A robotics brand that sells online needs a small humanoid robot kit for hobbyists and school clubs. Buyers put it together at home with a screwdriver and a small spanner, without soldering, then program it from a PC and drive it by a 38 kHz infrared remote. It should walk, squat and rise, stand on its hands, and put up with falling over on a hard indoor floor. Turning must not need a carpet or a special track.

Most returns of such kits come from burnt drives, plugs put in the wrong way round, and parts broken in the post. A beginner's mistake or a blocked limb should not ruin a drive, and one worn joint should be replaceable alone. One switch must cut every drive. The battery must come out without tools.

The charger and the programming cable exist already. The charger gives 1 A through a 3.5 x 1.35 mm barrel plug, centre positive; the cable ends in a 3.5 mm stereo plug. Their grips are up to 11 mm across.

The maker builds hobby servos and light metal goods. Its largest press gives 40 tonnes, and final packing and checking are done by hand.

| Target | Value |
|---|---|
| Volume | 20,000 kits a year |
| Driven joints | 16 servos |
| Supply | 6 V battery |
| Height, standing straight | 380 mm at most |
| Mass with battery | 1.5 kg at most |
| Load at one hand, arm held out level | 0.1 kg |
| Quarter turn of any joint, unloaded | 0.4 s at most |
| Walking on one charge | 15 minutes at least |
| Cost to make | 200 USD at most, for a shop price near 600 USD |

# The design

**What sixteen joints must carry**

At the 1.5 kg limit the hard cases are in the legs:

- Squat on both feet, thighs level, with a thigh of about 61 mm: 0.75 kg x 9.81 x 0.061 = 0.45 N m at each knee.
- Weight on one leg but still midway between the hips, 29 mm from the hip axis: 1.5 x 9.81 x 0.029 = 0.43 N m at the hip.
- Hand load on a level arm of 143 mm: 0.1 x 9.81 x 0.143 = 0.14 N m, plus the arm itself.

**Where the joints go**

| Choice | Taken | Alternative | Why it loses |
|---|---|---|---|
| Sharing out 16 servos | 5 a leg, 3 an arm | 6 a leg with hip yaw, 2 an arm | An arm loses its elbow or a shoulder axis, which a handstand needs |
| Frame | Servo cases are part of the limbs | A folded cradle round each case | 40.5 x 77 x 1.2 mm of aluminium weighs 10 g; sixteen add 160 g and 16 pieces |
| Leg joints | Fork on both sides of the servo | One horn only | 0.43 N m sideways is 9 N on ears 47 mm apart, but 29 N on bearings 15 mm apart |
| Battery | Five NiMH cells, 6 V | Two lithium cells, 7.4 V | Needs a converter for the full servo current |

Each leg has hip roll, hip pitch, knee, ankle pitch and ankle roll. Each arm has shoulder pitch, shoulder roll and elbow. Without hip yaw the robot turns by letting its feet slide.

From the floor up, the straight leg measures 14 + 41 + 49.5 + 60.6 + 41 = 206 mm to the hip roll axis. Torso, head and receiver add 124 mm.

**One drive, made sixteen times**

If half the cost goes on drives, each may cost 100 / 16 = 6.25 USD. That calls for one servo design with a moulded case and moulded wheels; only the small motor pinion is cut from metal.

The motor is a bought brushed can, 17 x 17 mm, with 11,600 rpm unloaded and 4.4 mN m at stall. The speed target allows a reduction of up to 309 to 1; the squat needs at least 142 to 1 at 72% efficiency. Four spur stages, 10:50, 12:48, 10:35 and 10:33, give 231 to 1:

- Speed: 11,600 / 231 = 50 rpm, or 300 degrees a second.
- Stall torque: 0.0044 x 231 x 0.72 = 0.73 N m.
- Steady torque: taken as 0.25 N m, about a third of stall, to spare the motor.

At stall the last mesh carries 0.73 / 0.00825 = 88 N, so its wheel is 5.5 mm wide. Its root stress is estimated at 61 MPa, still to be tested for life. To find that height, the second gear is a bell over a hood, and the hood holds its pin directly above the motor's pinion.

The output runs in two ball bearings. A potentiometer under it reads the angle. The processor on the servo's board lets a blocked motor go when a thermistor at its tag reaches 70 °C.

**Forks that a beginner can fit**

The driven horn takes a bracket ear on four screws, each loaded with 0.73 / (4 x 0.008) = 23 N at stall. On the other side an idler horn turns on a pin of the case. It can be pushed in by 0.5 mm, which lets the fork pass the 0.4 mm spigot on the driven horn.

Fourteen joints are held this way. Shoulder pitch hangs on one horn, because its other side faces the battery bay. In a handstand half the weight, 6.4 N, acts 24 mm beyond the root of the spline: about 11 MPa in the output shaft.

**Sheet limbs and flat feet**

All sheet is 1.2 mm aluminium. Ten identical U brackets make the hip and ankle crosses and the shoulder yokes; eight identical link plates make shins and upper arms. With the whole stall torque in one link plate, the section through its horn holes sees 16 MPa, against a yield of about 190.

The feet are 69 mm wide and the hip axes only 58 mm apart. Centred under the ankles they would overlap, so each foot sits 7 mm outward, which leaves 3 mm between them. One sole pattern fits both sides.

**What each family is made of**

| Pieces | Material | Process | What it asks of the shape |
|---|---|---|---|
| Brackets, channels, soles, mounts, battery door | Aluminium 5052-H32 | Stamped and folded in progressive dies | 1.2 mm inside bends; collars where threads need length |
| Link, top and rear plates | Same | Blanked | Flat, but for drawn collars on the rear plate |
| Front plate | Same | Blanked and pressed | A shallow ridge |
| Chest, back, fists, feet, head | ABS; head painted | Injection moulded | 1.6 mm walls, draft |
| Visor | Smoked PC | Injection moulded | Screws from behind |
| Servo cases, horns, neck base | PA6-GF30 | Injection moulded | Seams square to the output |
| First gear; other gears | Acetal; PA6-GF30 | Injection moulded | Gates away from thrust faces |
| Motor pinion | Brass C360 | Turned and hobbed | Plain bore |
| Grommet | NBR | Moulded | Larger than its notch |
| Boards; pads | FR4; foam | Machine placed; die cut | – |

Cutting the front plate's outline, about 380 mm, takes 380 x 1.2 x 138 MPa = 63 kN. With its holes, all in one stroke, it takes 860 x 1.2 x 138 MPa = 142 kN, or 14.5 tonnes. With folds, presses of up to 35 tonnes serve for all the sheet.

**Power, leads and mistakes**

Sixteen stalled motors draw 16 x 0.9 = 14.4 A. The battery plug is rated at 15 A and the pack has a 15 A fuse. A resettable 3 A fuse guards every three channels.

The pack, 34.4 mm wide, stands between hip servos 38 mm apart. Walking is expected to take about 3 A, so 15 minutes needs 750 mAh; the pack holds 1,000.

Every servo lead ends in a three-pole plug with plus in the middle, so a reversed plug does no harm. On an open header a plug could also sit a pin to the side, with 6 V on the wrong core. Walls along both long sides of the servo headers prevent that: they leave a plug 0.2 mm a side, against a pitch of 2.54 mm, and stand 1 mm higher than the pins. Leg leads run up through five clips a leg, with the ankle leads' spare length folded beside the back cover. The rocker switch turns off the transistor that feeds all servos.

**Building and repair**

Servos arrive finished, as do the soldered boards. The buyer builds the arms, hangs them and the hip servos on the front plate, adds head, chest and rear plate, then the battery. Each leg is built aside and slid onto its hip horns. Controller and back cover come last. Driven horns go on while the servo holds mid travel. Twelve servos come with theirs; the four in the torso get them once they are mounted, powered from the controller before it is fitted. The remaining error is trimmed from the PC.

To change a limb's servo, the back cover comes off to reach its plug, then its screws and the lead's clips are undone; in a foot the shell is loosened too. For the four in the torso, more shells or plates come off first. Two thumb screws free the battery door.

**Check against the brief**

| Target | Verdict |
|---|---|
| 16 servos, 6 V | Met |
| Height 380 mm | Met: 330 mm |
| Mass 1.5 kg | Met: 1.3 kg |
| 0.1 kg at the hand | Met by working: 0.14 N m, plus 0.06 for an arm estimated at 120 g, against 0.25 steady; how long the motor can hold that is to be tested |
| Quarter turn in 0.4 s | Met by 14 joints: 90 / 300 = 0.3 s; open for ankle roll, which has the same speed but only 68 degrees of travel: the brand must say if that will do, or its bracket needs more room |
| 15 minutes' walking | To be tested; 1,000 mAh / 3 A = 20 minutes |
| Charger and cable plugs | Met: 12 mm holes for 11 mm grips |
| One switch, tool-free battery, no soldering, 38 kHz receiver | Met |
| One joint replaceable alone | Met: each servo has its own screws and plug |
| Beginner's mistakes | Met for servo plugs: a reversed one does no harm, and the servo headers' walls keep one set a pin to the side off the pins; the battery plug is keyed. Open for lamp and receiver: their headers still need such walls |
| Blocked joints, falls, post | To be tested, after working out the winding's heat with its tag at 70 °C and the gears' shock in a fall; packaging isn't in the model yet |
| Walking, squatting and rising, handstand, turning | To be tested; turning depends on the floor's grip, and if the bare soles don't slide well on common floors they need pads |
| 40 tonne press | Met: 14.5 tonnes to cut the front plate, 35 allowed with folds |
| 200 USD | Not costed; served by one drive, moulded gears and repeated brackets; a priced parts list is due before release |
| 20,000 kits a year | Not shown: mould cavities and labour for 320,000 servos are to be planned |

Trade-offs:

- At 1.3 kg a level-thigh squat takes 0.39 N m a knee, and the one-leg case 0.37 N m at the hip, both above the steady 0.25. The robot can pass through these poses but should not rest there. Walking repeats the hip's case at every step, so its motor's heat over 15 minutes must be calculated.
- There are no brakes, so the joints give way when it is switched off.
- The shoulder's single horn is the likeliest part to suffer in a fall. This stays open: shock and the spline's notch come on top of the 11 MPa, and may call for a thicker shaft.
- The battery plug has little margin with every servo stalled: if a fresh pack drives more than 15 A for over a minute, plug and fuse must grow.
- Nothing is sealed against water.

design.py (build123d, millimetres) builds the pieces and their assembly, and ends with product, the parts list, where each made piece names the folder of its shop programs. Its other words: bodies: what moves as one, the first standing still; joins: how the copies of a body hold; joints: a tree, each at 0 in the pose drawn; couples: gears, screws, belts and cables; cables: drawn only; order: each copy with the way it comes from, and how far; show: about six seconds of the product at work; yearly: how many are made in a year; spec: the ratings, loads, sizes and flows of such a product; drives: what moves each axis; tools: tool points with their payload; balances: it walks, flies, swims or balances. Part 1 of 3:

FILE: design.py
"""A biped of sixteen servos in a frame of anodised sheet, with moulded shells."""
import math
from collections import defaultdict
from functools import cache

from build123d import *


# ---- Sheet and screws
T = 1.2  # all sheet
BEND_R = 1.2  # inside every bend
BEND = T + BEND_R  # from a flange's outer face to where the flat begins
RELIEF = 1.2  # slot beside a tab
M2, CLEAR, PILOT = 2.0, 2.2, 1.6  # thread, its clearance hole, and the pilot of a 2 mm tapping screw
CENTRE_SCREW, CENTRE_PILOT = 2.6, 2.1
COLLAR_H = 0.8  # drawn round a tapped hole, so that the thread is one diameter long
FORK_PLAY = 0.2  # channels and tabs stand that much wider than the servo; the lid's side is the datum, and the screws draw the other cheek in
LEAD_IN = 0.5  # chamfer on horns and lugs, which slide into the forks

# ---- Servo case: z is the output's axis, x points to the motor's end
CASE_NEAR, CASE_FAR, CASE_HALF, CASE_R = 10, 30.5, 10, 1.5
FACE = 18.5  # lid's and bottom's faces
SPAN = 23.5  # horns' and lugs' faces
LID_SEAM, BOTTOM_SEAM = 5, -15
CASE_WALL, CASE_DRAFT, CASE_CHAMFER = 1.1, 0.6, 0.5
CEILING = 17.3  # inside lid and bottom
PILLAR = 4.2  # corner that a case screw runs in
SCREW_Y, NEAR_X, FAR_X, NOSE_X = 8, -8, 28.5, 16
SCREW_BORE, BORE_DRAFT = 2.1, 0.55  # the long screws' holes at their narrow end
SUNK = 1.8  # the near screws' heads lie in notches
WAIST = (LID_SEAM + BOTTOM_SEAM) / 2
LUG_TIP, LUG_SHOULDER = 11.8, 19.3
BOSS_D, BOSS_TOP = 12, 19.8  # collar round the axis, on lid and bottom
IDLER_PIN = 5.5
LABEL_X, LABEL_Z, LABEL_DEPTH = (-6, 27), (-8.6, 3.4), 0.25
LEAD_X, LEAD_W, LEAD_H, SQUEEZE = 4, 5.4, 3.6, 0.4  # notch for the grommet, which is that much larger and so grips the lead
DECK_LOW, DECK = 1.8, 4
HOOD_LOW, HOOD_TOP, HOOD_D = 5.6, 9.3, 8.8  # carries the second pin over the motor's pinion

# ---- Servo drive
STAGES = [(0.3, 10, 50), (0.3, 12, 48), (0.4, 10, 35), (0.5, 10, 33)]  # module, pinion's and wheel's teeth, from the motor on: 231 to 1
TOOTH_FORMS = [(20, 0.4, 2.15), (20, 0.3, 2.15), (25, 0.25, 2.05), (25, 0.25, 2.05)]  # pressure angle; shift, plus on the pinion and minus on the wheel; whole depth
ADDENDA, ROOT_ROUND, THINNING = (0.9, 0.95), 0.3, 0.06  # in modules: of pinions and wheels, the least rise of the root's round, and the thinning for backlash
WHEEL_Z = [(4.35, 5.35), (5.6, 7.1), (13.1, 16.1), (7.4, 12.9)]  # root stress at stall: 22, 47, 53 and 61 MPa; a third of that in steady use
THRUST_D, THRUST_GAP = 4, 0.05  # the gears' thrust faces, and the grease under each
BELL_IN, BELL_OUT, BELL_WEB = 9.6, 11.4, (9.55, 10.5)  # the second gear is a bell over the hood, which leaves the height to the last two wheels
GATE_D, GATE_WELL = 0.8, (1.4, 0.4)  # pin gates, and the well that each lies in: as deep as its longest scar
GATE_R = (4, 5.7, 4.3)  # of the three gates in the first, second and third gear
PIN_X = STAGES[3][0] * sum(STAGES[3][1:]) / 2  # the moulds are corrected until the pins stand within 0.03; gears and pins are greased
MOTOR_X = PIN_X + STAGES[0][0] * sum(STAGES[0][1:]) / 2
PIN_D, PIN_BORE, PIN_TOP, PIN_LENGTHS = 1.5, 1.6, 17.8, (15.5, 11.5)  # pressed 2 and 3 deep into the middle; the lid takes 3.1 and 1.6
PIN_BOSS_Z = (14.7, 16.2)  # the lid's bosses end here; the first reaches down into the third gear
SEAT_GRIP, PIN_GRIP, END_PLAY = 0.04, 0.015, 0.15  # bearings and pins are a light push fit between shoulders
MOTOR_D, MOTOR_L, MOTOR_BOSS, MOTOR_SHAFT = 17, 17, 6, 1.5
MOTOR_TAG_Y, MOTOR_TAG_HOLE = 6.5, 1.2
PINION_Z, PINION_BORE = (3.2, 5.4), 1.45
PINION_TIP_D = STAGES[0][0] * (STAGES[0][1] + 2 * (TOOTH_FORMS[0][1] + ADDENDA[0]))
LOWER_BEARING, LOWER_BEARING_Z = (5, 8, 2.5), 1.5
UPPER_BEARING, UPPER_BEARING_Z = (6, 10, 2.5), 16.5
SPLINE_D, SPLINE_TEETH, SPLINE_TOP = 5.8, 24, 22.5
TRAVEL, STOP_T, STOP_R = 102, 2.4, (5.2, 7.4)  # degrees each way; thickness of lug and ribs, and the radii between which they meet
POT_D, POT_TOP, POT_H, POT_NOSE, POT_SCREW = 13, 0.7, 5, 6.8, (8.6, -5.5)
POT_SHAFT, POT_FLAT, POT_TIP = 3, 2, 6
POT_PLAY, POT_GRIP = 0.1, 0.09  # a side at the mouth of the output gear's slot; its crush ribs are tight across the shaft's flats, so the potentiometer follows without backlash
POT_RIB_D, POT_RIB_X, POT_RIB_Z = 0.5, 0.8, 5  # the ribs rise out of the flats by a ramp, which ends at that height
POT_TAG_X, POT_PAD_X, TAG_PITCH, TAG_L = -4.5, -6.2, 2, 1.5
SERVO_BOARD_T, BOARD_PLAY = 0.8, 0.4  # the board hangs on the motor's tags; the play under it takes up the lengths of can and case
SERVO_BOARD_Z = DECK_LOW - MOTOR_L - SERVO_BOARD_T
STALL, STEADY, SPEED = 0.73, 0.25, 300  # N m, N m, degrees a second

# ---- Horns and brackets
HORN_D, HORN_T, HORN_RIBS, HORN_PCD = 21.8, 3.6, 48, 16  # at stall each of a horn's four screws takes 23 N, on 3.3 of thread
EAR_W, EAR_HOLE = 21, 10.5
SPIGOT_D, SPIGOT_H = EAR_HOLE - 0.2, 0.4  # on the driven horn, for the ear's hole
IDLER_T, IDLER_FLOAT = 3.1, (0.5, 0.3)  # the idler horn floats in and out on its pin: that is the forks' clearance, and their way over the spigot
IDLER_PIN_TOP = SPAN - IDLER_FLOAT[0]
EAR = 20.5  # from the axis to the back of a U bracket
WEB_HALF, LIP = 12.2, 5.3  # over the bracket's stiffening lips, and their height
LINK = 49.5  # upper arm and shin, axis to axis

# ---- Thigh: along the hip servo, and forward of it
KNEE_ALONG, KNEE_BACK, KNEE_TILT = 59, 14, 45
BAND, BAND_END = 15, 44.5

# ---- Forearm, in the elbow servo's axes; y points to the arm's inner side
CHANNEL_START, CHANNEL_END, CHANNEL_IN = 24, 76, 10.5
FIST_SCREWS = [(39.2, 3.4), (70.6, -6.8)]
FIST_OUTLINE = [(30.8, -10.4), (75.6, -10.4), (93.4, -1.8), (90, 10.8), (81.3, 13.4), (71.6, 4.6), (50, 9.5, 180), (30.8, 10.6)]
SHIELD_EDGE, SHIELD_PROUD, SHIELD_GAP = [(47, 1), (62, 10.5), (77, 15)], 1, 0.4  # the pointed shield on the back of the hand stands through the channel's web
THUMB_GROOVE, THUMB_ANGLE = (80.4, 1.2, 1.8, 1.2), 75  # x and y of its blind end, width and depth
SHELL = 1.6  # wall of the moulded shells

# ---- Foot: x from the foot's middle, z from the floor
ANKLE_Z, FOOT_OUT = 14, 7  # the roll axis above the floor, and the foot's middle outside it
SOLE_HALF, SOLE_TOE, SOLE_HEEL, SOLE_WALL = 31.4, 49, 45, 9
SOLE_TAB_HALF, SOLE_TAB_TOP = 25, 9.2
FOOT_SCREW_Y, FOOT_SCREW_Z = 24, 6
FOOT_LOW, FOOT_TOP, FOOT_WINDOW = 0.2, 14.4, (57, 55)
# z, half width, half width and y of the toe's facet, y of its corner, and the last two for the heel
FOOT_ROWS = [(FOOT_LOW, 34.5, 12, 51, 43, 47, 40.5), (4.6, 34.3, 12, 50.8, 42, 46.8, 39.7), (9.5, 34, 21.2, 43.2, 39.3, 41, 37.7), (FOOT_TOP, 33.7, 30.4, 35.6, 35, 35.2, 34.5)]

# ---- Torso: x from the middle, z from the hip roll axes
HIP_X, SHOULDER_X, SHOULDER_Y, SHOULDER_Z = 29, 76, -4, 68
SHOULDER_SERVO_X = SHOULDER_X - EAR - SPAN
TORSO_HALF = SHOULDER_SERVO_X + FACE + T
TORSO_TOP, TORSO_LOW, ARMPIT = 82.4, -11, 35.7
TORSO_OUTLINE = [(39.7, TORSO_LOW, 2), (39.7, 24, 1), (TORSO_HALF, ARMPIT, 1), (TORSO_HALF, TORSO_TOP - 0.2, 0.6)]  # the top plate bears on the mounts only
RIDGE_HALF, RIDGE_RISE, RIDGE_ANGLE = 10.4, 2.3, 50
MOUNT_SCREW_X, MOUNT_SCREW_Z, MOUNT_SPARE_Z, TOP_SCREW_X = (15.8, 48.2), (39.4, 77.1), 58.2, (22, 44.5)
LOOP_TOP = 95
CHEST_SCREW, CHEST_PEG, PEG_HOLE = (31.3, 34.5), (39.6, 64), 4.3
DOOR_Z, DOOR_TONGUE, THUMB_AT = -3.5, 8, (9, -8.2)
CELL_D, PACK_L = 17.2, 31  # sleeved 2/3 A cells
PACK_Z, PACK_FLANK = DOOR_Z + T + CELL_D / 2, 30  # its lowest cells' axes, and the lean of its shoulders
PAD, PAD_GAP = (16, 24, 5), 6  # a buffer behind the pack, which leaves it free to drop out
STOP_PAD, STOP_GAP, STOP_LIP = (20, 5, 1.5), 1, 6.5  # the door presses the pack's shoulders into foam on two lips, squeezing it by a third
BOARD_W, BOARD_H, BOARD_T, BOARD_Z, POST = 66, 56, 1.6, 49, 5
BOARD_HOLES = [(x, y) for x in (-20.5, 20.5) for y in (-11, 19)]
PITCH, HEADER_X, HEADER_Y, CHANNELS = 2.54, 27.9, 8, 12
HEADER_WALL = (4.1, 4.9, 9.5)  # inner and outer face from the servo header's middle, and height: a plug set a pin to the side lands on it, clear of the pins
SWITCH_AT, INLET_AT, INLET_PITCH = (-10.5, -17), (2.5, -16), 5
CHARGE_AT, SERIAL_AT, PLUG_HOLE = (-25, -21.5), (25, -21.5), 12  # both stand upright, so that their plugs point back, away from the hips; the cover's holes take a grip of 11
LAMP_HEADER_AT, IR_HEADER_AT = (-6, 20.5), (6, 20.5)
COVER_SCREWS, COVER_EAR = [(43, 72), (14, 14)], 3.5  # the lower two hold ears of that radius

# ---- Chest shell and back cover: half outlines, and depths from the torso plates
COWL_TOP, COWL_SEAM = 87.9, -2  # both reach over the shoulders and meet at that y
COWL = [(49.7, COWL_TOP), (38, COWL_TOP, 10), (34, COWL_TOP + 0.9, 10), (30, COWL_TOP, 10), (18.4, COWL_TOP), (14.6, 82.2)]
CHEST_OUTLINE = [(11.8, -10.7), (17.5, 13.6), (30.9, 13.6), (35, 32.8), (40.9, 36.2), (46.4, 54), (49.3, 71), *COWL]
BACK_OUTLINE = [(34, 18.5), (37, 21.5), (37, 54), (49.7, 64), *COWL]
SHELL_DRAFT, SHELL_DEPTH = 1.5, 1.8  # the wall measured along the pull

# ---- Head: z from the helmet's lower edge
HEAD_Y, NECK_BASE_H, NECK_D, NECK_H, NECK_BORE = -8, 5, 20.6, 3.4, 12.4
NECK_WAIST, NECK_RIB = 0.7, 0.9
HEAD_Z = TORSO_TOP + T + NECK_BASE_H + NECK_H
# z, half width, step from helmet to cheek, front, back
HEAD_ROWS = [(0, 16.9, 2.2, 17.5, 17), (9, 15.8, 1.3, 16.9, 16.6), (17, 14.5, 0.5, 15, 15.6), (22, 13.4, 0.3, 11.9, 14), (26.4, 11.9, 0.3, 8, 10.6), (29, 8.8, 0.3, 4.8, 6.4)]
CROWN_HALF, CROWN_Z = 5.3, 26.2
EAR_CAP_D, EAR_CAP_X, EAR_CAP_Z = 13, 18.7, 14
VISOR_LOW, VISOR_TOP, VISOR_Y, VISOR_EYE = 4.4, 21.6, -6.5, (6.8, 13.4)
HEAD_SCREW = (8.3, 23.2)
NAPE_RIBS = [6 + 2.5 * k for k in range(6)]  # shallow grooves across the nape
LAMP_BOARD, LAMP_PAD_Y = (19, 9, 1), -2.6

# ---- Leads and clips
CORE_D, WIRE_D, POT_WIRE_D, POWER_D = 1.3, 0.9, 0.7, 2.4  # a core of a servo lead, a signal wire, a potentiometer's wire, the battery's wires of 1 mm2
CLIP_W, CLIP_T, CLIP_BORE, CLIP_REACH, CLIP_RISE = 5, 0.6, 6.4, 6, 5.8

# The rolls of hip and ankle end just before their brackets meet the servo or its lead; the others span 180 to 190 degrees, within the servo's travel. Both soles lie flat
LEFT, RIGHT = 1, -1
RANGES = {"shoulder pitch": (-90, 90), "shoulder roll": (-12, 170), "elbow": (-100, 90), "hip roll": (-16, 100), "hip pitch": (-80, 100), "knee": (-20, 162), "ankle pitch": (-70, 110), "ankle roll": (-20, 48)}
POSE = {LEFT: {"shoulder pitch": 0, "shoulder roll": 41.5, "elbow": 54.5, "hip roll": -5, "hip pitch": 57, "knee": 65.5},
        RIGHT: {"shoulder pitch": 0, "shoulder roll": 45, "elbow": 57.5, "hip roll": 5.5, "hip pitch": 67, "knee": 77}}
LEAN = 17


# ======== Sketch helpers

def outline(corners):
    """A face through corners (x, y) or (x, y, radius), looking up."""
    points, ends = [Vector(c[:2]) for c in corners], []
    for before, here, after, corner in zip(points[-1:] + points[:-1], points, points[1:] + points[:1], corners):
        u, v, radius = (before - here).normalized(), (after - here).normalized(), (*corner, 0)[2]
        half = math.radians(u.get_angle(v)) / 2
        back = radius / math.tan(half)
        ends.append((here + u * back, here + (u + v).normalized() * (radius / math.sin(half) - radius), here + v * back))
    edges = []
    for (start, crown, end), following in zip(ends, ends[1:] + ends[:1]):
        if (end - start).length > 1e-6:
            edges.append(Edge.make_three_point_arc(start, crown, end))
        if (following[0] - end).length > 1e-6:
            edges.append(Edge.make_line(end, following[0]))
    face = Face(Wire(edges))
    return face if face.normal_at().Z > 0 else -face


def both_x(half):
    """Corners on the right, from the bottom up, and their mirror image."""
    return [*half, *[(-x, *rest) for x, *rest in half[::-1] if x]]


def both_y(half):
    """Corners below the x axis, from left to right, and their mirror image."""
    return [*half, *[(x, -y, *rest) for x, y, *rest in half[::-1] if y]]


def moved_in(corners, amounts):
    """The counter-clockwise outline with each edge moved inward by its amount."""
    amounts = amounts if isinstance(amounts, list) else [amounts] * len(corners)
    normals = [Vector(a[1] - b[1], b[0] - a[0]).normalized() for a, b in zip(corners, corners[1:] + corners[:1])]
    moved = []
    for k, (x, y, *radius) in enumerate(corners):
        n, m, a, b = normals[k - 1], normals[k], amounts[k - 1], amounts[k]
        turn = n.cross(m).Z
        moved.append((x + (a * m.Y - b * n.Y) / turn, y + (b * n.X - a * m.X) / turn, *[r - math.copysign(1, turn) * a for r in radius]))
    return moved


def drafted(corners, leans, low, high, at=0, inset=0):
    """A solid from z = low to high that has the outline at z = at; its sides lean in by leans (degrees), inset inside their place."""
    leans = [math.radians(a) for a in (leans if isinstance(leans, list) else [leans] * len(corners))]
    with BuildPart() as body:
        loft([Plane.XY.offset(z) * outline(moved_in(corners, [inset / math.cos(a) + (z - at) * math.tan(a) for a in leans])) for z in (low, high)], ruled=True)
    return body.part


def tapered_off(corners, lean, low, high, at, size):
    """A drafted solid with a chamfer of that height round its top."""
    knee = high - size
    with BuildPart() as body:
        add(drafted(corners, lean, low, knee, at))
        add(drafted(moved_in(corners, (knee - at) * math.tan(math.radians(lean))), 40, knee, high, knee))
    return body.part


def folded(line):
    """The section of a sheet bent along a line of corners; the sheet lies to the line's left."""
    points = [Vector(p) for p in line]
    normals = [Vector(a.Y - b.Y, b.X - a.X).normalized() for a, b in zip(points, points[1:])]
    near, far = [], []
    for p, n, m in zip(points, normals[:1] + normals, normals + normals[-1:]):
        turn, q = n.cross(m).Z, p + (n + m) * (T / (1 + n.dot(m)))
        radii = (0, 0) if abs(turn) < 1e-9 else (BEND, BEND_R) if turn > 0 else (BEND_R, BEND)
        near.append((p.X, p.Y, radii[0]))
        far.append((q.X, q.Y, radii[1]))
    return outline(near + far[::-1])


def polar(radius, degrees):
    return radius * math.cos(math.radians(degrees)), radius * math.sin(math.radians(degrees))


def pairs(x, y):
    return [(-x, y), (x, y)]


def box(x, y, z):
    """A block between two values on each axis."""
    return Solid.make_box(x[1] - x[0], y[1] - y[0], z[1] - z[0], Plane((x[0], y[0], z[0])))


def posts(places, d, low, high, lean=0):
    """Round posts or cores along z, d across at z = low, leaning in toward z = high."""
    planes = [Plane((x, y, low), z_dir=(0, 0, high - low)) for x, y in places]
    height = abs(high - low)
    return [Solid.make_cone(d / 2, d / 2 - height * math.tan(math.radians(lean)), height, p) if lean else Solid.make_cylinder(d / 2, height, p) for p in planes]


def collars(places, face, up):
    """Round tapped holes, on the sheet's face at that z."""
    return posts(places, M2 + T, face, face + up * COLLAR_H)


def lead_in(d, z, into, size=0.3, at=(0, 0)):
    """The chamfer at the mouth of a bore, which runs from that z up (into 1) or down."""
    return Solid.make_cone(d / 2 + size, d / 2 - 0.3, size + 0.3, Plane((*at, z), z_dir=(0, 0, into)))


def chamfered(d, low, high, size):
    """A round bar whose upper edge is chamfered."""
    with BuildPart() as bar:
        revolve(Plane.XZ * outline([(0, low), (d / 2 + 1, low), (d / 2 + 1, high - size - 1), (d / 2 - size, high), (0, high)]), Axis.Z)
    return bar.part


def ribbed(d, count, depth):
    """A round outline with count V ribs: a knurl or a spline."""
    return outline([polar(d / 2 - depth * (k % 2), 180 * k / count) for k in range(2 * count)])


def gear_outline(stage, wheel):
    """Involute teeth with a full round between their roots, the first on +x. Pinions are shifted out, wheels in."""
    module, teeth, (angle, shift, depth) = STAGES[stage][0], STAGES[stage][1 + wheel], TOOTH_FORMS[stage]
    shift, addendum = -shift if wheel else shift, ADDENDA[wheel]
    pressure, pitch = math.radians(angle), module * teeth / 2
    base, tip = pitch * math.cos(pressure), pitch + module * (shift + addendum)
    root = tip - module * depth
    involute = lambda a: math.tan(a) - a
    half = lambda r: math.degrees((math.pi / 2 + 2 * shift * math.tan(pressure) - THINNING) / teeth + involute(pressure) - involute(math.acos(min(base / r, 1))))
    foot = max(base, root + module * ROOT_ROUND)
    flank = (foot, (foot + tip) / 2, tip)
    edges = []
    for k in range(teeth):
        on = lambda r, side, more=0: polar(r, 360 * (k + more) / teeth + side * half(r))
        edges += [Edge.make_three_point_arc(*[on(r, side) for r in flank]) for side in (-1, 1)]
        edges += [Edge.make_line(on(tip, -1), on(tip, 1)), Edge.make_three_point_arc(on(foot, 1), polar(root, 360 * (k + 0.5) / teeth), on(foot, -1, 1))]
    face = Face(Wire(edges))
    return face if face.normal_at().Z > 0 else -face


AXIS = [(0, 0)]
HORN_HOLES = [polar(HORN_PCD / 2, a) for a in (0, 90, 180, 270)]
NEAR_SCREWS = [(NEAR_X, -SCREW_Y), (NEAR_X, SCREW_Y)]
FAR_SCREWS = [(FAR_X, -SCREW_Y), (FAR_X, SCREW_Y)]
FOOT_PILOTS = [(NOSE_X, -SCREW_Y), (NOSE_X, SCREW_Y)]
GEAR_PINS = [(PIN_X, 0), (MOTOR_X, 0)]


# ======== Servo

CASE_OUTLINE = both_y([(-CASE_NEAR, -CASE_HALF, CASE_R), (CASE_FAR, -CASE_HALF, CASE_R)])
CASE_ROOM = both_y([(CASE_WALL - CASE_NEAR, PILLAR - CASE_HALF, 0.6), (PILLAR - CASE_NEAR, PILLAR - CASE_HALF, 1.6), (PILLAR - CASE_NEAR, CASE_WALL - CASE_HALF, 0.6),
                    (CASE_FAR - PILLAR, CASE_WALL - CASE_HALF, 0.6), (CASE_FAR - PILLAR, PILLAR - CASE_HALF, 1.6), (CASE_FAR - CASE_WALL, PILLAR - CASE_HALF, 0.6)])
LUG_OUTLINE = both_y([(LUG_TIP + 0.4, 0, 3), (LUG_SHOULDER + 1.2, -CASE_HALF - 0.5), (CASE_FAR + 1, -CASE_HALF - 0.5)])
LUG_POCKET = both_y([(18.4, -5.8, 0.8), (20.4, -8, 0.8), (CASE_FAR - PILLAR - 0.2, -8, 0.6), (CASE_FAR - PILLAR - 0.2, -5.6, 1), (CASE_FAR - 2, -5.6, 0.6)])


def case_cup(rim, lug):
    """What lid and bottom share, open end down: a drafted cup with corner pillars, the collar, and the lug."""
    with BuildPart() as cup:
        add(tapered_off(CASE_OUTLINE, CASE_DRAFT, rim, FACE, rim, CASE_CHAMFER))
        add(posts(AXIS, BOSS_D, FACE, BOSS_TOP))
        add(drafted(CASE_ROOM, CASE_DRAFT, rim, CEILING, rim), mode=Mode.SUBTRACT)
        if lug:
            add(tapered_off(LUG_OUTLINE, 1, FACE - 1, SPAN, FACE, LEAD_IN) & tapered_off(CASE_OUTLINE, CASE_DRAFT, rim, SPAN, rim, 0.3))
            add(drafted(LUG_POCKET, -1, FACE, SPAN, FACE), mode=Mode.SUBTRACT)
            add(posts([(NOSE_X, 0)], PILOT, SPAN, FACE - 0.4), mode=Mode.SUBTRACT)
        add(posts(FAR_SCREWS, SCREW_BORE, SPAN if lug else FACE, rim, -BORE_DRAFT), mode=Mode.SUBTRACT)
    return cup.part


def servo_lid(lug):
    bore, outside, width = UPPER_BEARING
    gear_low = WHEEL_Z[2][0]
    rib = drafted([(STOP_R[0], -1.5 * STOP_T, 1), (12, -1.5 * STOP_T), (12, -STOP_T / 2), (STOP_R[0], -STOP_T / 2)], -0.6, gear_low, CEILING + 0.5, gear_low)
    rib = Rot(Z=180 - TRAVEL) * rib & box((0, 10), (0, CASE_HALF - CASE_WALL / 2), (gear_low, FACE))
    with BuildPart() as lid:
        add(case_cup(LID_SEAM, lug))
        add(posts(AXIS, BOSS_D, UPPER_BEARING_Z, CEILING))  # bearing seat
        for pin, z in zip(GEAR_PINS, PIN_BOSS_Z):
            add(posts([pin], THRUST_D, z, CEILING))
            add([*posts([pin], PIN_D + 0.05, z, PIN_TOP + 0.05), lead_in(PIN_D + 0.05, z, 1, at=pin)], mode=Mode.SUBTRACT)
        add([rib, rib.mirror(Plane.XZ)])  # the stops, tied to wall and ceiling
        if not lug:
            add(posts([(x + 0.1, y * 0.97) for x, y in FOOT_PILOTS], 3.8, CEILING + 0.5, 12.4, 0.6))
            add(posts(FOOT_PILOTS, PILOT, FACE, 13.1), mode=Mode.SUBTRACT)  # pilots for the sole's tab, which all flat lids have
            add(posts([(10.5, -5.2), (10.5, 5.2)], 1.6, FACE, FACE - 0.3), mode=Mode.SUBTRACT)  # dimples
        add(posts(AXIS, outside - SEAT_GRIP, UPPER_BEARING_Z, UPPER_BEARING_Z + width), mode=Mode.SUBTRACT)
        add(Solid.make_cone(outside / 2 + 0.2, outside / 2 - 0.1, 0.4, Plane.XY.offset(UPPER_BEARING_Z)), mode=Mode.SUBTRACT)  # lead-in
        add(posts(AXIS, bore + 2.4, UPPER_BEARING_Z, BOSS_TOP), mode=Mode.SUBTRACT)
        add(posts(NEAR_SCREWS, PILOT, LID_SEAM, LID_SEAM + 7), mode=Mode.SUBTRACT)
    return lid.part


@cache
def make_lug_lid():
    return servo_lid(True)


@cache
def make_flat_lid():
    return servo_lid(False)


def servo_bottom(lug):
    """Drawn with its outer face up."""
    rest, sunk_wall = BOARD_PLAY - SERVO_BOARD_Z, FACE - SUNK - 0.8
    with BuildPart() as bottom:
        add(case_cup(-BOTTOM_SEAM, lug))
        add(posts(AXIS, IDLER_PIN, BOSS_TOP, IDLER_PIN_TOP, 0.6))
        for x in ((CASE_WALL - CASE_NEAR - 0.2, CASE_WALL - CASE_NEAR + 0.9), (CASE_FAR - CASE_WALL - 0.9, CASE_FAR - CASE_WALL + 0.2)):
            add(box(x, (-5, 5), (-BOTTOM_SEAM, CEILING)))  # carries the locating lip
        for x in ((CASE_WALL - CASE_NEAR + 0.05, CASE_WALL - CASE_NEAR + 0.9), (CASE_FAR - CASE_WALL - 0.9, CASE_FAR - CASE_WALL - 0.05)):
            add(box(x, (-5, 5), (-BOTTOM_SEAM - 1, -BOTTOM_SEAM)))
        for y in ((0.8 - CASE_HALF, -5.1), (5.1, CASE_HALF - 0.8)):
            add(box((0.8 - CASE_NEAR, -5.1), y, (sunk_wall, CEILING)))  # round the sunk screw's head
            add([box(x, y, (rest, CEILING)) for x in ((-5.1, -3.4), (24.6, CASE_FAR - 0.8))])  # catch the board in a fall
        add(posts(FAR_SCREWS, CLEAR, rest, CEILING), mode=Mode.SUBTRACT)
        add(posts(AXIS, CENTRE_PILOT, IDLER_PIN_TOP, CEILING), mode=Mode.SUBTRACT)
        add(posts(NEAR_SCREWS, CLEAR, -BOTTOM_SEAM, FACE), mode=Mode.SUBTRACT)
        for x, y in NEAR_SCREWS:
            notch = [(x - 4, y - math.copysign(2.05, y)), (x + 2.05, y - math.copysign(2.05, y), 2), (x + 2.05, y * 1.5), (x - 4, y * 1.5)]
            extrude(Plane.XY.offset(FACE) * outline(notch), -SUNK, mode=Mode.SUBTRACT)
    return bottom.part


@cache
def make_lug_bottom():
    return servo_bottom(True)


@cache
def make_flat_bottom():
    return servo_bottom(False)


def label_recess(side, reach=1):
    """The shallow field on a broad side, reaching out beyond the case."""
    face = CASE_HALF - (sum(LABEL_Z) / 2 - BOTTOM_SEAM) * math.tan(math.radians(CASE_DRAFT))
    with BuildPart() as recess:
        with BuildSketch(Plane((sum(LABEL_X) / 2, side * (face - LABEL_DEPTH), sum(LABEL_Z) / 2), x_dir=(1, 0, 0), z_dir=(0, side, 0))):
            RectangleRounded(LABEL_X[1] - LABEL_X[0], LABEL_Z[1] - LABEL_Z[0], 1)
        extrude(amount=reach)
    return recess.part


def lead_notch(side, reach=1):
    near, far = sorted((0, side * (CASE_HALF + reach)))
    return drafted([(LEAD_X + x, y) for x, y in both_x([(LEAD_W / 2, near), (LEAD_W / 2, far)])], 2, BOTTOM_SEAM - 1, BOTTOM_SEAM + LEAD_H, BOTTOM_SEAM)


def blank_outline(side, reach=1):
    """A groove round the place of the notch on the side that has no lead."""
    width, height, groove = LEAD_W / 2 + 0.4, BOTTOM_SEAM + LEAD_H + 0.8, 0.6
    with BuildPart() as mark:
        with BuildSketch(Plane((LEAD_X, side * (CASE_HALF - LABEL_DEPTH), 0), x_dir=(-side, 0, 0), z_dir=(0, side, 0))):
            add(outline(both_x([(width + groove, BOTTOM_SEAM), (width + groove, height + groove, 1.2)])))
            add(outline(both_x([(width, BOTTOM_SEAM), (width, height, 0.6)])), mode=Mode.SUBTRACT)
        extrude(amount=reach)
    return mark.part


def servo_middle(lead_side):
    lip_top, (_, bearing_d, _) = LID_SEAM + 0.8, LOWER_BEARING
    lip_room = both_y([(-8, -5), (-5, -5), (-5, -8), (25.5, -8), (25.5, -5), (28.5, -5)])
    with BuildPart() as middle:
        add(drafted(CASE_OUTLINE, CASE_DRAFT, BOTTOM_SEAM, LID_SEAM, BOTTOM_SEAM))
        extrude(Plane.XY.offset(LID_SEAM) * outline(moved_in(CASE_ROOM, 0.05)), lip_top - LID_SEAM)  # lip under the lid
        extrude(Plane.XY.offset(DECK) * outline(lip_room), lip_top - DECK, mode=Mode.SUBTRACT)
        add(drafted(CASE_ROOM, CASE_DRAFT, BOTTOM_SEAM, DECK_LOW, BOTTOM_SEAM), mode=Mode.SUBTRACT)
        add(posts(AXIS, bearing_d + 2.4, POT_TOP, DECK_LOW))  # bearing seat
        add(posts([POT_SCREW], 4, DECK_LOW, POT_TOP - POT_H + 1, 1))
        # the hood: a back wall beyond the motor's pinion, and a roof for the second pin
        add(posts(GEAR_PINS[1:], HOOD_D, DECK, HOOD_TOP, 1)[0] & drafted(both_y([(MOTOR_X - 1, -HOOD_D), (CASE_FAR, -HOOD_D)]), 1, DECK, HOOD_TOP, DECK))
        add(posts(GEAR_PINS[:1], THRUST_D, DECK, WHEEL_Z[0][0] - THRUST_GAP))
        add(posts(GEAR_PINS[1:], MOTOR_BOSS, HOOD_LOW, HOOD_TOP, 1))
        add(posts(GEAR_PINS[1:], MOTOR_BOSS + 0.02, DECK_LOW, HOOD_LOW, 0.6), mode=Mode.SUBTRACT)
        add(posts(AXIS, bearing_d - SEAT_GRIP, LOWER_BEARING_Z, DECK), mode=Mode.SUBTRACT)
        add(Solid.make_cone(bearing_d / 2 - 0.1, bearing_d / 2 + 0.2, 0.4, Plane.XY.offset(DECK - 0.4)), mode=Mode.SUBTRACT)  # lead-in
        add(posts(AXIS, POT_NOSE + 0.05, POT_TOP, LOWER_BEARING_Z), mode=Mode.SUBTRACT)
        for pin, length, mouth in zip(GEAR_PINS, PIN_LENGTHS, (WHEEL_Z[0][0] - THRUST_GAP, HOOD_TOP)):
            add([*posts([pin], PIN_D - PIN_GRIP, PIN_TOP - length, mouth), lead_in(PIN_D - PIN_GRIP, mouth, -1, 0.15, pin)], mode=Mode.SUBTRACT)
        add(posts([POT_SCREW], PILOT, POT_TOP - POT_H, DECK_LOW), mode=Mode.SUBTRACT)
        for seam in (BOTTOM_SEAM, LID_SEAM):  # each hole narrows to its middle
            add(posts(NEAR_SCREWS, SCREW_BORE, WAIST, seam, -BORE_DRAFT) + posts(FAR_SCREWS, PILOT + 0.1, seam, WAIST, BORE_DRAFT), mode=Mode.SUBTRACT)
        add([label_recess(1), label_recess(-1), lead_notch(lead_side), blank_outline(-lead_side)], mode=Mode.SUBTRACT)
    return middle.part


@cache
def make_left_lead_middle():
    return servo_middle(1)


@cache
def make_right_lead_middle():
    return servo_middle(-1)


@cache
def make_grommet():
    """Sits in the lead's notch: x across it, y up from the seam, z out from the wall's inner face."""
    taper = LEAD_H * math.tan(math.radians(2))
    with BuildPart() as grommet:
        extrude(Plane.XY.offset(-0.05) * outline(both_x([((LEAD_W + SQUEEZE) / 2, 0), ((LEAD_W + SQUEEZE) / 2 - taper, LEAD_H + SQUEEZE)])), CASE_WALL + 0.1)
        extrude(Plane.XY.offset(-0.05) * outline(both_x([(LEAD_W / 2 + 1, 0), (LEAD_W / 2 + 1, LEAD_H + 1, 0.8)])), -0.9)
        extrude(Plane.XY.offset(CASE_WALL + 0.05) * outline(both_x([(LEAD_W / 2 + 1, 0), (LEAD_W / 2 + 1, LEAD_H + 1.4, 1.2)])), 1)
        with BuildSketch(Plane.XY.offset(-1)):
            with Locations((0, LEAD_H / 2)):
                SlotOverall(3 * CORE_D + 0.05, CORE_D + 0.05)
        extrude(amount=4, mode=Mode.SUBTRACT)
    return grommet.part


def gear_gates(stage):
    """A compound gear's three gates: their places, the face of the wheel that they are sunk in, and the way into it."""
    into = -1 if stage == 2 else 1
    return [polar(GATE_R[stage], a) for a in (0, 120, 240)], WHEEL_Z[stage][into < 0], into


def compound_gear(stage, pinion_z):
    """The wheel of one stage and the pinion of the next; the gates' scars lie in wells, away from the thrust faces"""
    (low, high), (gates, face, into), (well_d, well_depth) = WHEEL_Z[stage], gear_gates(stage), GATE_WELL
    floor = face + into * well_depth
    with BuildPart() as gear:
        extrude(Plane.XY.offset(low) * gear_outline(stage, wheel=True), high - low)
        extrude(Plane.XY.offset(pinion_z[0]) * gear_outline(stage + 1, wheel=False), pinion_z[1] - pinion_z[0])
        add(posts(gates, well_d, face, floor), mode=Mode.SUBTRACT)
        add(posts(gates, GATE_D, floor, face))
    return gear.part


@cache
def make_first_gear():
    with BuildPart() as gear:
        add(compound_gear(0, (WHEEL_Z[0][1], WHEEL_Z[3][0] - END_PLAY)))
        add(posts(AXIS, PIN_BORE, DECK, CEILING), mode=Mode.SUBTRACT)
    return gear.part


@cache
def make_second_gear():
    low, high = WHEEL_Z[1]
    with BuildPart() as gear:
        add(compound_gear(1, (BELL_WEB[1], WHEEL_Z[2][1])))
        add(posts(AXIS, BELL_OUT, high, BELL_WEB[1], 1))
        add(posts(AXIS, BELL_IN, low, BELL_WEB[0], 1), mode=Mode.SUBTRACT)
        add(posts(AXIS, THRUST_D, HOOD_TOP + THRUST_GAP, BELL_WEB[0]))
        add(posts(AXIS, PIN_BORE, DECK, CEILING), mode=Mode.SUBTRACT)
    return gear.part


@cache
def make_third_gear():
    with BuildPart() as gear:
        add(compound_gear(2, (WHEEL_Z[3][0] - END_PLAY + THRUST_GAP, WHEEL_Z[2][0])))
        add(posts(AXIS, THRUST_D + 0.6, PIN_BOSS_Z[0] - 2 * THRUST_GAP, CEILING), mode=Mode.SUBTRACT)  # for the lid's boss
        add(posts(AXIS, PIN_BORE, DECK, CEILING), mode=Mode.SUBTRACT)
    return gear.part


@cache
def make_output_gear():
    low, high = WHEEL_Z[3]
    web, journal_top, spline_low = high - 1.8, UPPER_BEARING_Z + UPPER_BEARING[2], SPAN - HORN_T
    slot_top, ribs = POT_TIP + 0.5, [p for side in (-1, 1) for p in pairs(POT_RIB_X, side * (POT_FLAT - POT_GRIP + POT_RIB_D) / 2)]
    with BuildPart() as spline:
        extrude(Plane.XY.offset(spline_low) * ribbed(SPLINE_D, SPLINE_TEETH, 0.3), SPLINE_TOP - spline_low)
        add(chamfered(SPLINE_D, spline_low - 1, SPLINE_TOP, 0.4), mode=Mode.INTERSECT)
    with BuildPart() as gear:
        extrude(Plane.XY.offset(low) * gear_outline(3, wheel=True), high - low)
        add(posts(AXIS, 12.2, low, web, 1), mode=Mode.SUBTRACT)  # cored under the web
        add(posts(AXIS, LOWER_BEARING[0] + 0.8, web, DECK, 0.6))
        add(posts(AXIS, LOWER_BEARING[0] + SEAT_GRIP / 2, LOWER_BEARING_Z, DECK))
        add(posts(AXIS, UPPER_BEARING[0] + 0.6, high, UPPER_BEARING_Z - END_PLAY, 0.6))
        add(posts(AXIS, UPPER_BEARING[0] + SEAT_GRIP / 2, UPPER_BEARING_Z - END_PLAY, journal_top))
        add(posts(AXIS, SPLINE_D, journal_top, spline_low))
        add(spline.part)
        add(box((-STOP_R[1], -3), (-STOP_T / 2, STOP_T / 2), (high, high + 2)))  # stop lug
        extrude(Plane.XY.offset(LOWER_BEARING_Z) * pot_drive(POT_PLAY), slot_top - LOWER_BEARING_Z, taper=0.6, mode=Mode.SUBTRACT)
        add(posts(ribs, POT_RIB_D, POT_RIB_Z, slot_top) + posts(ribs, POT_RIB_D, POT_RIB_Z, DECK, 10))  # crush ribs and their ramps
        add(posts(AXIS, 1.8, POT_TIP, high), mode=Mode.SUBTRACT)
        add(posts(AXIS, CENTRE_PILOT, SPLINE_TOP, UPPER_BEARING_Z - 1), mode=Mode.SUBTRACT)
    return gear.part


def pot_drive(play=0):
    with BuildSketch() as drive:
        Circle(POT_SHAFT / 2 + play)
        Rectangle(POT_SHAFT + 1, POT_FLAT + 2 * play, mode=Mode.INTERSECT)
    return drive.sketch


@cache
def make_motor_pinion():
    with BuildPart() as pinion:
        extrude(gear_outline(0, wheel=False), PINION_Z[1] - PINION_Z[0])
        add(posts(AXIS, PINION_BORE, 0, 3), mode=Mode.SUBTRACT)
    return pinion.part


def horn_disc(height, cored):
    with BuildPart() as horn:
        extrude(ribbed(HORN_D, HORN_RIBS, 0.25), height, taper=0.6)
        add(chamfered(HORN_D, -1, height, LEAD_IN), mode=Mode.INTERSECT)
        with BuildSketch():
            with PolarLocations(7.3, 4, 45):
                SlotOverall(5.6, 3.4, rotation=90)
        extrude(amount=cored, mode=Mode.SUBTRACT)
    return horn.part


@cache
def make_driven_horn():
    relief = 0.2
    with BuildPart() as horn:
        add(horn_disc(HORN_T, 2.2))
        add(posts(AXIS, SPIGOT_D, HORN_T, HORN_T + SPIGOT_H, 25))
        add([*posts(HORN_HOLES, PILOT, 0, HORN_T), *[lead_in(PILOT, HORN_T, -1, at=hole) for hole in HORN_HOLES]], mode=Mode.SUBTRACT)
        extrude(ribbed(SPLINE_D + 0.04, SPLINE_TEETH, 0.3), SPLINE_TOP - SPAN + HORN_T, mode=Mode.SUBTRACT)
        add(posts(AXIS, CENTRE_SCREW + 0.2, 0, HORN_T + SPIGOT_H), mode=Mode.SUBTRACT)
        add(posts(AXIS, BOSS_D + 0.6, 0, relief), mode=Mode.SUBTRACT)  # clear of the lid's collar
        add(lead_in(SPLINE_D - 0.3, relief, 1), mode=Mode.SUBTRACT)
    return horn.part


@cache
def make_idler_horn():
    with BuildPart() as horn:
        add(horn_disc(IDLER_T, 1.8))
        add([*posts(HORN_HOLES, PILOT, 0, IDLER_T), *[lead_in(PILOT, IDLER_T, -1, at=hole) for hole in HORN_HOLES]], mode=Mode.SUBTRACT)
        add([*posts(AXIS, IDLER_PIN + 0.2, 0, IDLER_T, 0.6), lead_in(IDLER_PIN + 0.2, 0, 1)], mode=Mode.SUBTRACT)
        add(posts(AXIS, 8.6, IDLER_T - sum(IDLER_FLOAT), IDLER_T), mode=Mode.SUBTRACT)  # under the screw's washer
    return horn.part


SERVO_BOARD_OUTLINE = both_y([(-7.8, -4.7), (-4.7, -4.7, 0.5), (-4.7, -8.6), (25.9, -8.6), (25.9, -5.4, 0.5), (28.3, -5.4)])
MOTOR_TAGS = [(MOTOR_X, -MOTOR_TAG_Y), (MOTOR_X, MOTOR_TAG_Y)]
POT_TAGS = [(POT_TAG_X, k * TAG_PITCH) for k in (-1, 0, 1)]
POT_PADS = [(POT_PAD_X, y) for _, y in POT_TAGS]
LEAD_PADS = [(LEAD_X + k * TAG_PITCH, 0) for k in (-1, 0, 1)]


@cache
def make_servo_board():
    with BuildPart() as board:
        extrude(outline(SERVO_BOARD_OUTLINE), SERVO_BOARD_T)
        add(posts(MOTOR_TAGS, MOTOR_TAG_HOLE, 0, SERVO_BOARD_T), mode=Mode.SUBTRACT)
    return board.part


@cache
def make_motor_can():
    """Bought; its front face lies on z = 0."""
    with BuildPart() as can:
        add(posts(AXIS, MOTOR_D, -MOTOR_L, 0))
        fillet(can.edges().sort_by(Axis.Z)[-1], 0.8)
        add(posts(AXIS, MOTOR_BOSS - 0.05, 0, 1.2))
        add(posts([(0, -MOTOR_TAG_Y), (0, MOTOR_TAG_Y)], 1, -MOTOR_L, -MOTOR_L - 1.4))
        add(posts(AXIS, MOTOR_SHAFT + 0.05, 2 - MOTOR_L, 2), mode=Mode.SUBTRACT)
    return can.part


@cache
def make_motor_shaft():
    with BuildPart() as shaft:
        add(posts(AXIS, MOTOR_SHAFT, 2.05 - MOTOR_L, PINION_Z[1] - DECK_LOW))
    return shaft.part


@cache
def make_potentiometer():
    low = POT_TOP - POT_H
    with BuildPart() as pot:
        add(posts(AXIS, POT_D, low, POT_TOP))
        add(posts(AXIS, POT_NOSE, POT_TOP, POT_TOP + 0.6))
        with BuildSketch(Plane.XY.offset(low)):
            SlotCenterPoint((POT_SCREW[0] / 2, POT_SCREW[1] / 2), POT_SCREW, 4)
            with Locations(POT_SCREW):
                Circle(CLEAR / 2, mode=Mode.SUBTRACT)
        extrude(amount=1)
        add(posts(POT_TAGS, 0.8, low, low - TAG_L))
        add(posts(AXIS, POT_SHAFT + 0.05, low + 1, POT_TOP + 1), mode=Mode.SUBTRACT)
    return pot.part


@cache
def make_potentiometer_shaft():
    with BuildPart() as shaft:
        add(posts(AXIS, POT_SHAFT, POT_TOP - POT_H + 1.05, LOWER_BEARING_Z - 0.1))
        extrude(Plane.XY.offset(LOWER_BEARING_Z - 0.1) * pot_drive(), POT_TIP - LOWER_BEARING_Z + 0.1)
    return shaft.part


@cache
def make_bearing_ring(sizes, inner):
    bore, outside, width = sizes
    race = bore + 0.35 * (outside - bore)
    with BuildPart() as ring:
        with BuildSketch():
            Circle(race / 2 if inner else outside / 2)
            Circle(bore / 2 if inner else race / 2 + 0.03, mode=Mode.SUBTRACT)
        extrude(amount=width)
    return ring.part


@cache
def make_gear_pin(length):
    with BuildPart() as pin:
        add(posts(AXIS, PIN_D, 0, length))
        chamfer(pin.edges().filter_by(GeomType.CIRCLE), 0.15)
    return pin.part


# ======== Frame of stamped sheet

def horn_seat(length):
    """A round end with the holes for a horn, running on along +x."""
    with BuildSketch() as seat:
        add(outline(both_y([(-EAR_W / 2, -EAR_W / 2, EAR_W / 2), (length, -EAR_W / 2)])))
        Circle(EAR_HOLE / 2, mode=Mode.SUBTRACT)
        with Locations(*HORN_HOLES):
            Circle(CLEAR / 2, mode=Mode.SUBTRACT)
    return seat.sketch


@cache
def make_u_bracket():
    """Its ears turn about x; its back looks up."""
    outside, neck = SPAN + T, WEB_HALF - BEND
    across = Plane((0, 0, 0), x_dir=(0, 0, 1), z_dir=(1, 0, 0))
    with BuildPart() as bracket:
        extrude(Plane.XZ * folded([(outside, EAR - BEND), (outside, EAR), (-outside, EAR), (-outside, EAR - BEND)]), neck, both=True)
        for x in (-outside, SPAN):
            extrude(across.offset(x) * horn_seat(EAR - BEND), T)
        extrude(Plane.YZ * folded([(WEB_HALF, EAR - LIP), (WEB_HALF, EAR), (-WEB_HALF, EAR), (-WEB_HALF, EAR - LIP)]), outside - BEND, both=True)
        fillet([e for e in bracket.edges().filter_by(Axis.Y) if abs(e.center().Z - EAR + LIP) < 1e-3], 2.8)
        add(posts(HORN_HOLES, CLEAR, EAR - T, EAR) + posts(AXIS, EAR_HOLE, EAR - T, EAR), mode=Mode.SUBTRACT)
    return bracket.part


@cache
def make_link_plate():
    """Upper arm and shin: a horn at the origin, the next servo's axis at x = LINK."""
    with BuildPart() as plate:
        with BuildSketch():
            add(horn_seat(LINK - FAR_X - 4))
            add(outline(both_y([(LINK - FAR_X - 4, -EAR_W / 2), (LINK - LUG_SHOULDER, -EAR_W / 2, 2), (LINK - LUG_TIP, 0, 4)])))
            with Locations(*[(LINK - x, y) for x, y in (*FAR_SCREWS, (NOSE_X, 0))]):
                Circle(CLEAR / 2, mode=Mode.SUBTRACT)
        extrude(amount=T)
    return plate.part


def on_knee(x, y):
    """A point of the knee servo, in the thigh's (along, forward)."""
    (c, s) = polar(1, KNEE_TILT)
    return KNEE_ALONG - x * c + y * s, -KNEE_BACK + x * s + y * c

@cache
def make_thigh_channel():
    """x runs along the hip servo, y forward, z along the hip pitch axis."""
    outside, edge, half = SPAN + FORK_PLAY / 2 + T, BAND - BEND_R, EAR_W / 2
    cheek = [(LUG_SHOULDER, edge), (LUG_SHOULDER, half, 1), (LUG_TIP, 0, 4), (LUG_SHOULDER, -half, 2), (35, -half, 3), (*on_knee(LUG_SHOULDER, -half), 3),
             (*on_knee(LUG_TIP, 0), 4), (*on_knee(LUG_SHOULDER, half), 2), (*on_knee(FAR_X - 0.6, half), 1), (BAND_END, edge)]
    holes = [*FAR_SCREWS, (NOSE_X, 0)]
    with BuildPart() as channel:
        extrude(Plane.YZ.offset(LUG_SHOULDER) * folded([(edge, -outside), (BAND + T, -outside), (BAND + T, outside), (edge, outside)]), BAND_END - LUG_SHOULDER)
        with BuildSketch(Plane.XY.offset(outside - T), Plane.XY.offset(-outside)):
            add(outline(cheek))
            with Locations(*holes, *[on_knee(*h) for h in holes]):
                Circle(CLEAR / 2, mode=Mode.SUBTRACT)
        extrude(amount=T)
    return channel.part


def shield_plan(inset):
    """The fist's shield as seen from the arm's outer side, x along the arm."""
    with BuildSketch() as plan:
        with BuildLine():
            ThreePointArc(*SHIELD_EDGE)
            Polyline(SHIELD_EDGE[2], (97, 12), (97, 0))
            Line((SHIELD_EDGE[0][0], 0), SHIELD_EDGE[0])
            mirror(about=Plane.XZ)
        make_face()
        if inset:
            offset(amount=-inset, kind=Kind.INTERSECTION)
    return plan.sketch


@cache
def make_forearm_channel():
    outside, web = FACE + FORK_PLAY / 2 + T, -CHANNEL_IN - T
    cheek = [(CHANNEL_START, web + BEND), (CHANNEL_END, web + BEND), (CHANNEL_END, -3.2, 3.5), (30.5, 11.2, 6), (CHANNEL_START, 10.8, 3)]
    with BuildPart() as channel:
        extrude(Plane.YZ.offset(CHANNEL_START) * folded([(web + BEND, outside), (web, outside), (web, -outside), (web + BEND, -outside)]), CHANNEL_END - CHANNEL_START)
        with BuildSketch(Plane.XY.offset(outside - T), Plane.XY.offset(-outside)):
            add(outline(cheek))
            with Locations(*FAR_SCREWS, *FIST_SCREWS):
                Circle(CLEAR / 2, mode=Mode.SUBTRACT)
        extrude(amount=T)
        extrude(Plane.XZ.offset(CHANNEL_IN) * shield_plan(-SHIELD_GAP), T, mode=Mode.SUBTRACT)
    return channel.part


FOOT_TAB_X = [x - FOOT_OUT for x in (NOSE_X, FAR_X)]


@cache
def make_sole():
    edge, inside = SOLE_HALF - BEND, FACE + FORK_PLAY / 2
    tab = inside + T
    with BuildPart() as sole:
        with BuildSketch():
            add(outline(both_x([(12, -SOLE_TOE, 2), (edge, 6.8 - SOLE_TOE, 2), (edge, SOLE_HEEL - 5.6, 2), (12, SOLE_HEEL, 2)])))
            add(outline(both_x([(SOLE_TAB_HALF + RELIEF, -tab - 2, 0.5), (SOLE_TAB_HALF + RELIEF, tab + 2, 0.5)])), mode=Mode.SUBTRACT)
            with Locations((0, -35), (0, 35)):
                Circle(EAR_HOLE / 2, mode=Mode.SUBTRACT)
        extrude(amount=T)
        # side walls for the shell's screws
        extrude(Plane.XZ * folded([(edge, 0), (SOLE_HALF, 0), (SOLE_HALF, SOLE_WALL)]), 33, both=True)
        extrude(Plane.XZ * folded([(-SOLE_HALF, SOLE_WALL), (-SOLE_HALF, 0), (-edge, 0)]), 33, both=True)
        fillet(sole.edges().filter_by(Axis.X).group_by(Axis.Z)[-1], 2)
        # tabs folded up out of the window hold the servo
        extrude(Plane.YZ * folded([(inside, SOLE_TAB_TOP), (inside, 0), (tab + 2, 0)]), SOLE_TAB_HALF, both=True)
        extrude(Plane.YZ * folded([(-tab - 2, 0), (-inside, 0), (-inside, SOLE_TAB_TOP)]), SOLE_TAB_HALF, both=True)
        fillet(sole.edges().filter_by(Axis.Y).group_by(Axis.Z)[-1], 2)
        with BuildSketch(Plane.XZ):
            with Locations(*[p for x in FOOT_TAB_X for p in pairs(x, ANKLE_Z - SCREW_Y)]):
                Circle(CLEAR / 2)
            with Locations((0, ANKLE_Z)):
                SlotCenterToCenter(2 * FOOT_OUT, BOSS_D + 0.2)  # the servo's collar, for either foot
        extrude(amount=tab, both=True, mode=Mode.SUBTRACT)
        add([Plane.YZ * collar for side in (-1, 1) for collar in collars(pairs(FOOT_SCREW_Y, FOOT_SCREW_Z), side * (SOLE_HALF - T), -side)])
        with BuildSketch(Plane.YZ):
            with Locations(*pairs(FOOT_SCREW_Y, FOOT_SCREW_Z)):
                Circle(M2 / 2)
        extrude(amount=SOLE_HALF, both=True, mode=Mode.SUBTRACT)
    return sole.part


def torso_sketch():
    """What front and rear plate share."""
    with BuildSketch() as plate:
        add(outline(both_x(TORSO_OUTLINE)))
        with Locations(*pairs(HIP_X, 0)):
            Circle(BOSS_D / 2 + 0.1, mode=Mode.SUBTRACT)
        with Locations(*[p for x in MOUNT_SCREW_X for z in MOUNT_SCREW_Z for p in pairs(x, z)], *[p for _, y in FAR_SCREWS for p in pairs(HIP_X + y, FAR_X)]):
            Circle(CLEAR / 2, mode=Mode.SUBTRACT)
    return plate.sketch


RIDGE_FOOT = RIDGE_HALF + RIDGE_RISE / math.tan(math.radians(RIDGE_ANGLE))


def ridge_section(half):
    return folded(both_x([(half, 0), (RIDGE_FOOT - 0.3, 0), (RIDGE_HALF - 0.3, RIDGE_RISE)])[::-1])


FRONT_WINDOWS = [both_x([(31.4, 44, 3), (31.4, 70.2, 3)]), both_x([(DOOR_TONGUE + 0.3, DOOR_Z - 0.2, 0.3), (DOOR_TONGUE + 0.3, DOOR_Z + T + 0.6, 0.3)])]


@cache
def make_front_plate():
    """Drawn lying on its inner face, y up the torso."""
    with BuildPart() as plate:
        extrude(Plane.XZ.offset(-TORSO_TOP) * ridge_section(TORSO_HALF), TORSO_TOP - TORSO_LOW)
        with BuildSketch():
            add(torso_sketch())
            add([outline(window) for window in FRONT_WINDOWS], mode=Mode.SUBTRACT)
            with Locations(*pairs(*CHEST_PEG), *pairs(5.8, 38.4)):
                Circle(PEG_HOLE / 2, mode=Mode.SUBTRACT)
            with Locations(*pairs(*CHEST_SCREW), *pairs(HIP_X + SCREW_Y, 31.9), *pairs(18.2, 31.8), *pairs(18.1, -7.4)):
                Circle(CLEAR / 2, mode=Mode.SUBTRACT)
        extrude(amount=RIDGE_RISE + T + 1, mode=Mode.INTERSECT)
    return plate.part


LEAD_WINDOW = (28, 58)  # the shoulder servos' leads leave here


@cache
def make_rear_plate():
    """Drawn lying on its inner face."""
    tapped = [*[(x, BOARD_Z + y) for x, y in BOARD_HOLES], *[p for at in COVER_SCREWS for p in pairs(*at)]]
    with BuildPart() as plate:
        with BuildSketch():
            add(torso_sketch())
            add(outline([*both_x([(11, 42, 2), (11, 62, 2), (0, 71, 6)])]), mode=Mode.SUBTRACT)
            add(outline(both_x([(3.5, TORSO_LOW), (3.5, 5, 3)])), mode=Mode.SUBTRACT)  # battery lead
            with Locations(*pairs(*LEAD_WINDOW)):
                RectangleRounded(12, 12, 2, mode=Mode.SUBTRACT)
            with Locations(*pairs(*CHEST_SCREW)):
                Circle(PEG_HOLE / 2, mode=Mode.SUBTRACT)  # for the driver
            with Locations(*pairs(*THUMB_AT)):
                Circle(CLEAR / 2, mode=Mode.SUBTRACT)
        extrude(amount=T)
        add(collars(tapped, 0, -1))
        add(posts(tapped, M2, -COLLAR_H, T), mode=Mode.SUBTRACT)
    return plate.part


TOP_LIP = (14.3, 23.5)  # half width at its root, and how far forward it reaches


@cache
def make_top_plate():
    half, deep = TORSO_HALF - T - 0.2, FACE + T
    with BuildPart() as plate:
        with BuildSketch():
            add(outline(both_x([(11, -TOP_LIP[1], 1), (TOP_LIP[0], -deep), (half, -deep, 1), (half, deep, 1)])))
            with Locations(*[p for x in TOP_SCREW_X for p in pairs(x, 0)], *[(0, HEAD_Y + y) for y in (-HORN_PCD / 2, HORN_PCD / 2)]):
                Circle(CLEAR / 2, mode=Mode.SUBTRACT)
            with Locations((0, HEAD_Y)):
                Circle(EAR_HOLE / 2, mode=Mode.SUBTRACT)  # lamp's lead
        extrude(amount=T)
    return plate.part


def stop_lip(along):
    """A point (x, z) on the face of the lip that lies over the pack's left shoulder, so far down from the inner mount's back."""
    (c, s), back = polar(1, PACK_FLANK), SHOULDER_SERVO_X - FACE - T
    root = PACK_Z + CELL_D + (CELL_D / 2 + STOP_GAP - (back - CELL_D / 2) * c) / s
    return back + along * s, root - along * c


def shoulder_mount(outer, side):
    """A channel between the torso plates, in the torso's axes; flanges, top tab and the inner one's lip fold toward the servo."""
    way = -1 if outer else 1
    back, low, top = SHOULDER_SERVO_X - way * (FACE + T), ARMPIT if outer else stop_lip(0)[1] + 0.7, TORSO_TOP - BEND
    tip, tab_tip, flat = MOUNT_SCREW_X[outer] + way * 2.8, TOP_SCREW_X[outer] + way * 3, FACE - BEND
    web = Plane.YZ.offset(min(back, back + way * T))
    with BuildPart() as mount:
        extrude(Plane.XY.offset(low) * folded([(tip, FACE), (back, FACE), (back, -FACE), (tip, -FACE)][::way]), top - low)
        if outer:
            with BuildSketch(web):  # the loop that the tab is cut from
                add(outline(both_x([(flat - 0.1, top), (flat - 0.1, top + 5, 3), (8, LOOP_TOP, 3)])))
                add(outline(both_x([(flat - 3, top), (flat - 3, top + 4.2, 2), (6.6, LOOP_TOP - 2.7, 1.5)])), mode=Mode.SUBTRACT)
            extrude(amount=T)
        else:
            extrude(Plane.XZ * folded([(back, low + 1), stop_lip(0), stop_lip(STOP_LIP)]), STOP_PAD[0] / 2 + 0.5, both=True)
        extrude(Plane.XZ * folded([(tab_tip, TORSO_TOP), (back, TORSO_TOP), (back, top - 1)][::way]), 4, both=True)
        fillet([e for e in mount.edges().filter_by(Axis.Z) if abs(e.center().X - tab_tip) < 1e-3] + [e for e in mount.edges().filter_by(Axis.Y) if abs(e.center().X - tip) < 1e-3], 1.5)
        with BuildSketch(web):
            with Locations((SHOULDER_Y, SHOULDER_Z)):
                Circle(BOSS_D / 2 + 0.1)
            with Locations(*[(SHOULDER_Y + y, SHOULDER_Z - x) for x, y in FAR_SCREWS]):
                Circle(CLEAR / 2)
        extrude(amount=T, mode=Mode.SUBTRACT)
        with BuildSketch(Plane.XZ):  # too near the bend for collars: three threads, which strip at 590 N and carry 20
            with Locations(*[(MOUNT_SCREW_X[outer], z) for z in (MOUNT_SCREW_Z if outer else (*MOUNT_SCREW_Z, MOUNT_SPARE_Z))]):
                Circle(M2 / 2)
        extrude(amount=FACE, both=True, mode=Mode.SUBTRACT)
        add(collars([(TOP_SCREW_X[outer], 0)], TORSO_TOP - T, -1))
        add(posts([(TOP_SCREW_X[outer], 0)], M2, TORSO_TOP - T - COLLAR_H, TORSO_TOP), mode=Mode.SUBTRACT)
        if side == RIGHT:
            mirror(about=Plane.YZ, mode=Mode.REPLACE)
    return mount.part


@cache
def make_left_outer_mount():
    return shoulder_mount(True, LEFT)


@cache
def make_right_outer_mount():
    return shoulder_mount(True, RIGHT)


@cache
def make_left_inner_mount():
    return shoulder_mount(False, LEFT)


@cache
def make_right_inner_mount():
    return shoulder_mount(False, RIGHT)


@cache
def make_battery_door():
    """In the torso's axes: a floor whose tongue hooks into the front plate, and a flange for the thumb screws."""
    half, top = 14, DOOR_Z + T
    floor = both_x([(DOOR_TONGUE, -FACE - RIDGE_RISE - T - 1, 1), (DOOR_TONGUE, 0.6 - FACE, 0.6), (half, 0.6 - FACE, 2), (half, FACE - BEND)])
    with BuildPart() as door:
        extrude(Plane.XY.offset(DOOR_Z) * outline(floor), T)
        extrude(Plane.YZ * folded([(FACE, TORSO_LOW), (FACE, top), (FACE - BEND, top)]), half, both=True)
        fillet(door.edges().filter_by(Axis.Y).group_by(Axis.Z)[0], 2)
        add([Plane.XZ * collar for collar in collars(pairs(*THUMB_AT), T - FACE, 1)])
        add([Plane.XZ * hole for hole in posts(pairs(*THUMB_AT), M2, -FACE, T + COLLAR_H - FACE)], mode=Mode.SUBTRACT)
        add(posts(AXIS, EAR_HOLE, DOOR_Z, top), mode=Mode.SUBTRACT)  # vent
    return door.part


# ======== Moulded shells

def under(profile, inset, fall=0):
    """What lies under a line of (y, depth) points, or one arc through three, for any x; it falls away toward +x."""
    points = [(y, depth - inset * SHELL_DEPTH / SHELL) for y, depth in profile]
    with BuildPart() as slab:
        with BuildSketch(Plane.YZ.offset(-60)):
            with BuildLine():
                ThreePointArc(*points) if len(points) == 3 else Polyline(*points)
                Polyline(points[-1], (points[-1][0], -30), (points[0][0], -30), points[0])
            make_face()
        extrude(amount=120, dir=(1, 0, -fall))
    return slab.part


BREAST = [(49, 18), (68, 22), (90, 12.6)]
BREAST_FALL, BLEND = 0.06, 0.8
BELLY, BELLY_HALF, BELLY_FALL = [(-14, 6.4), (14, 11.6), (42, 12.8)], 11.4, 0.6
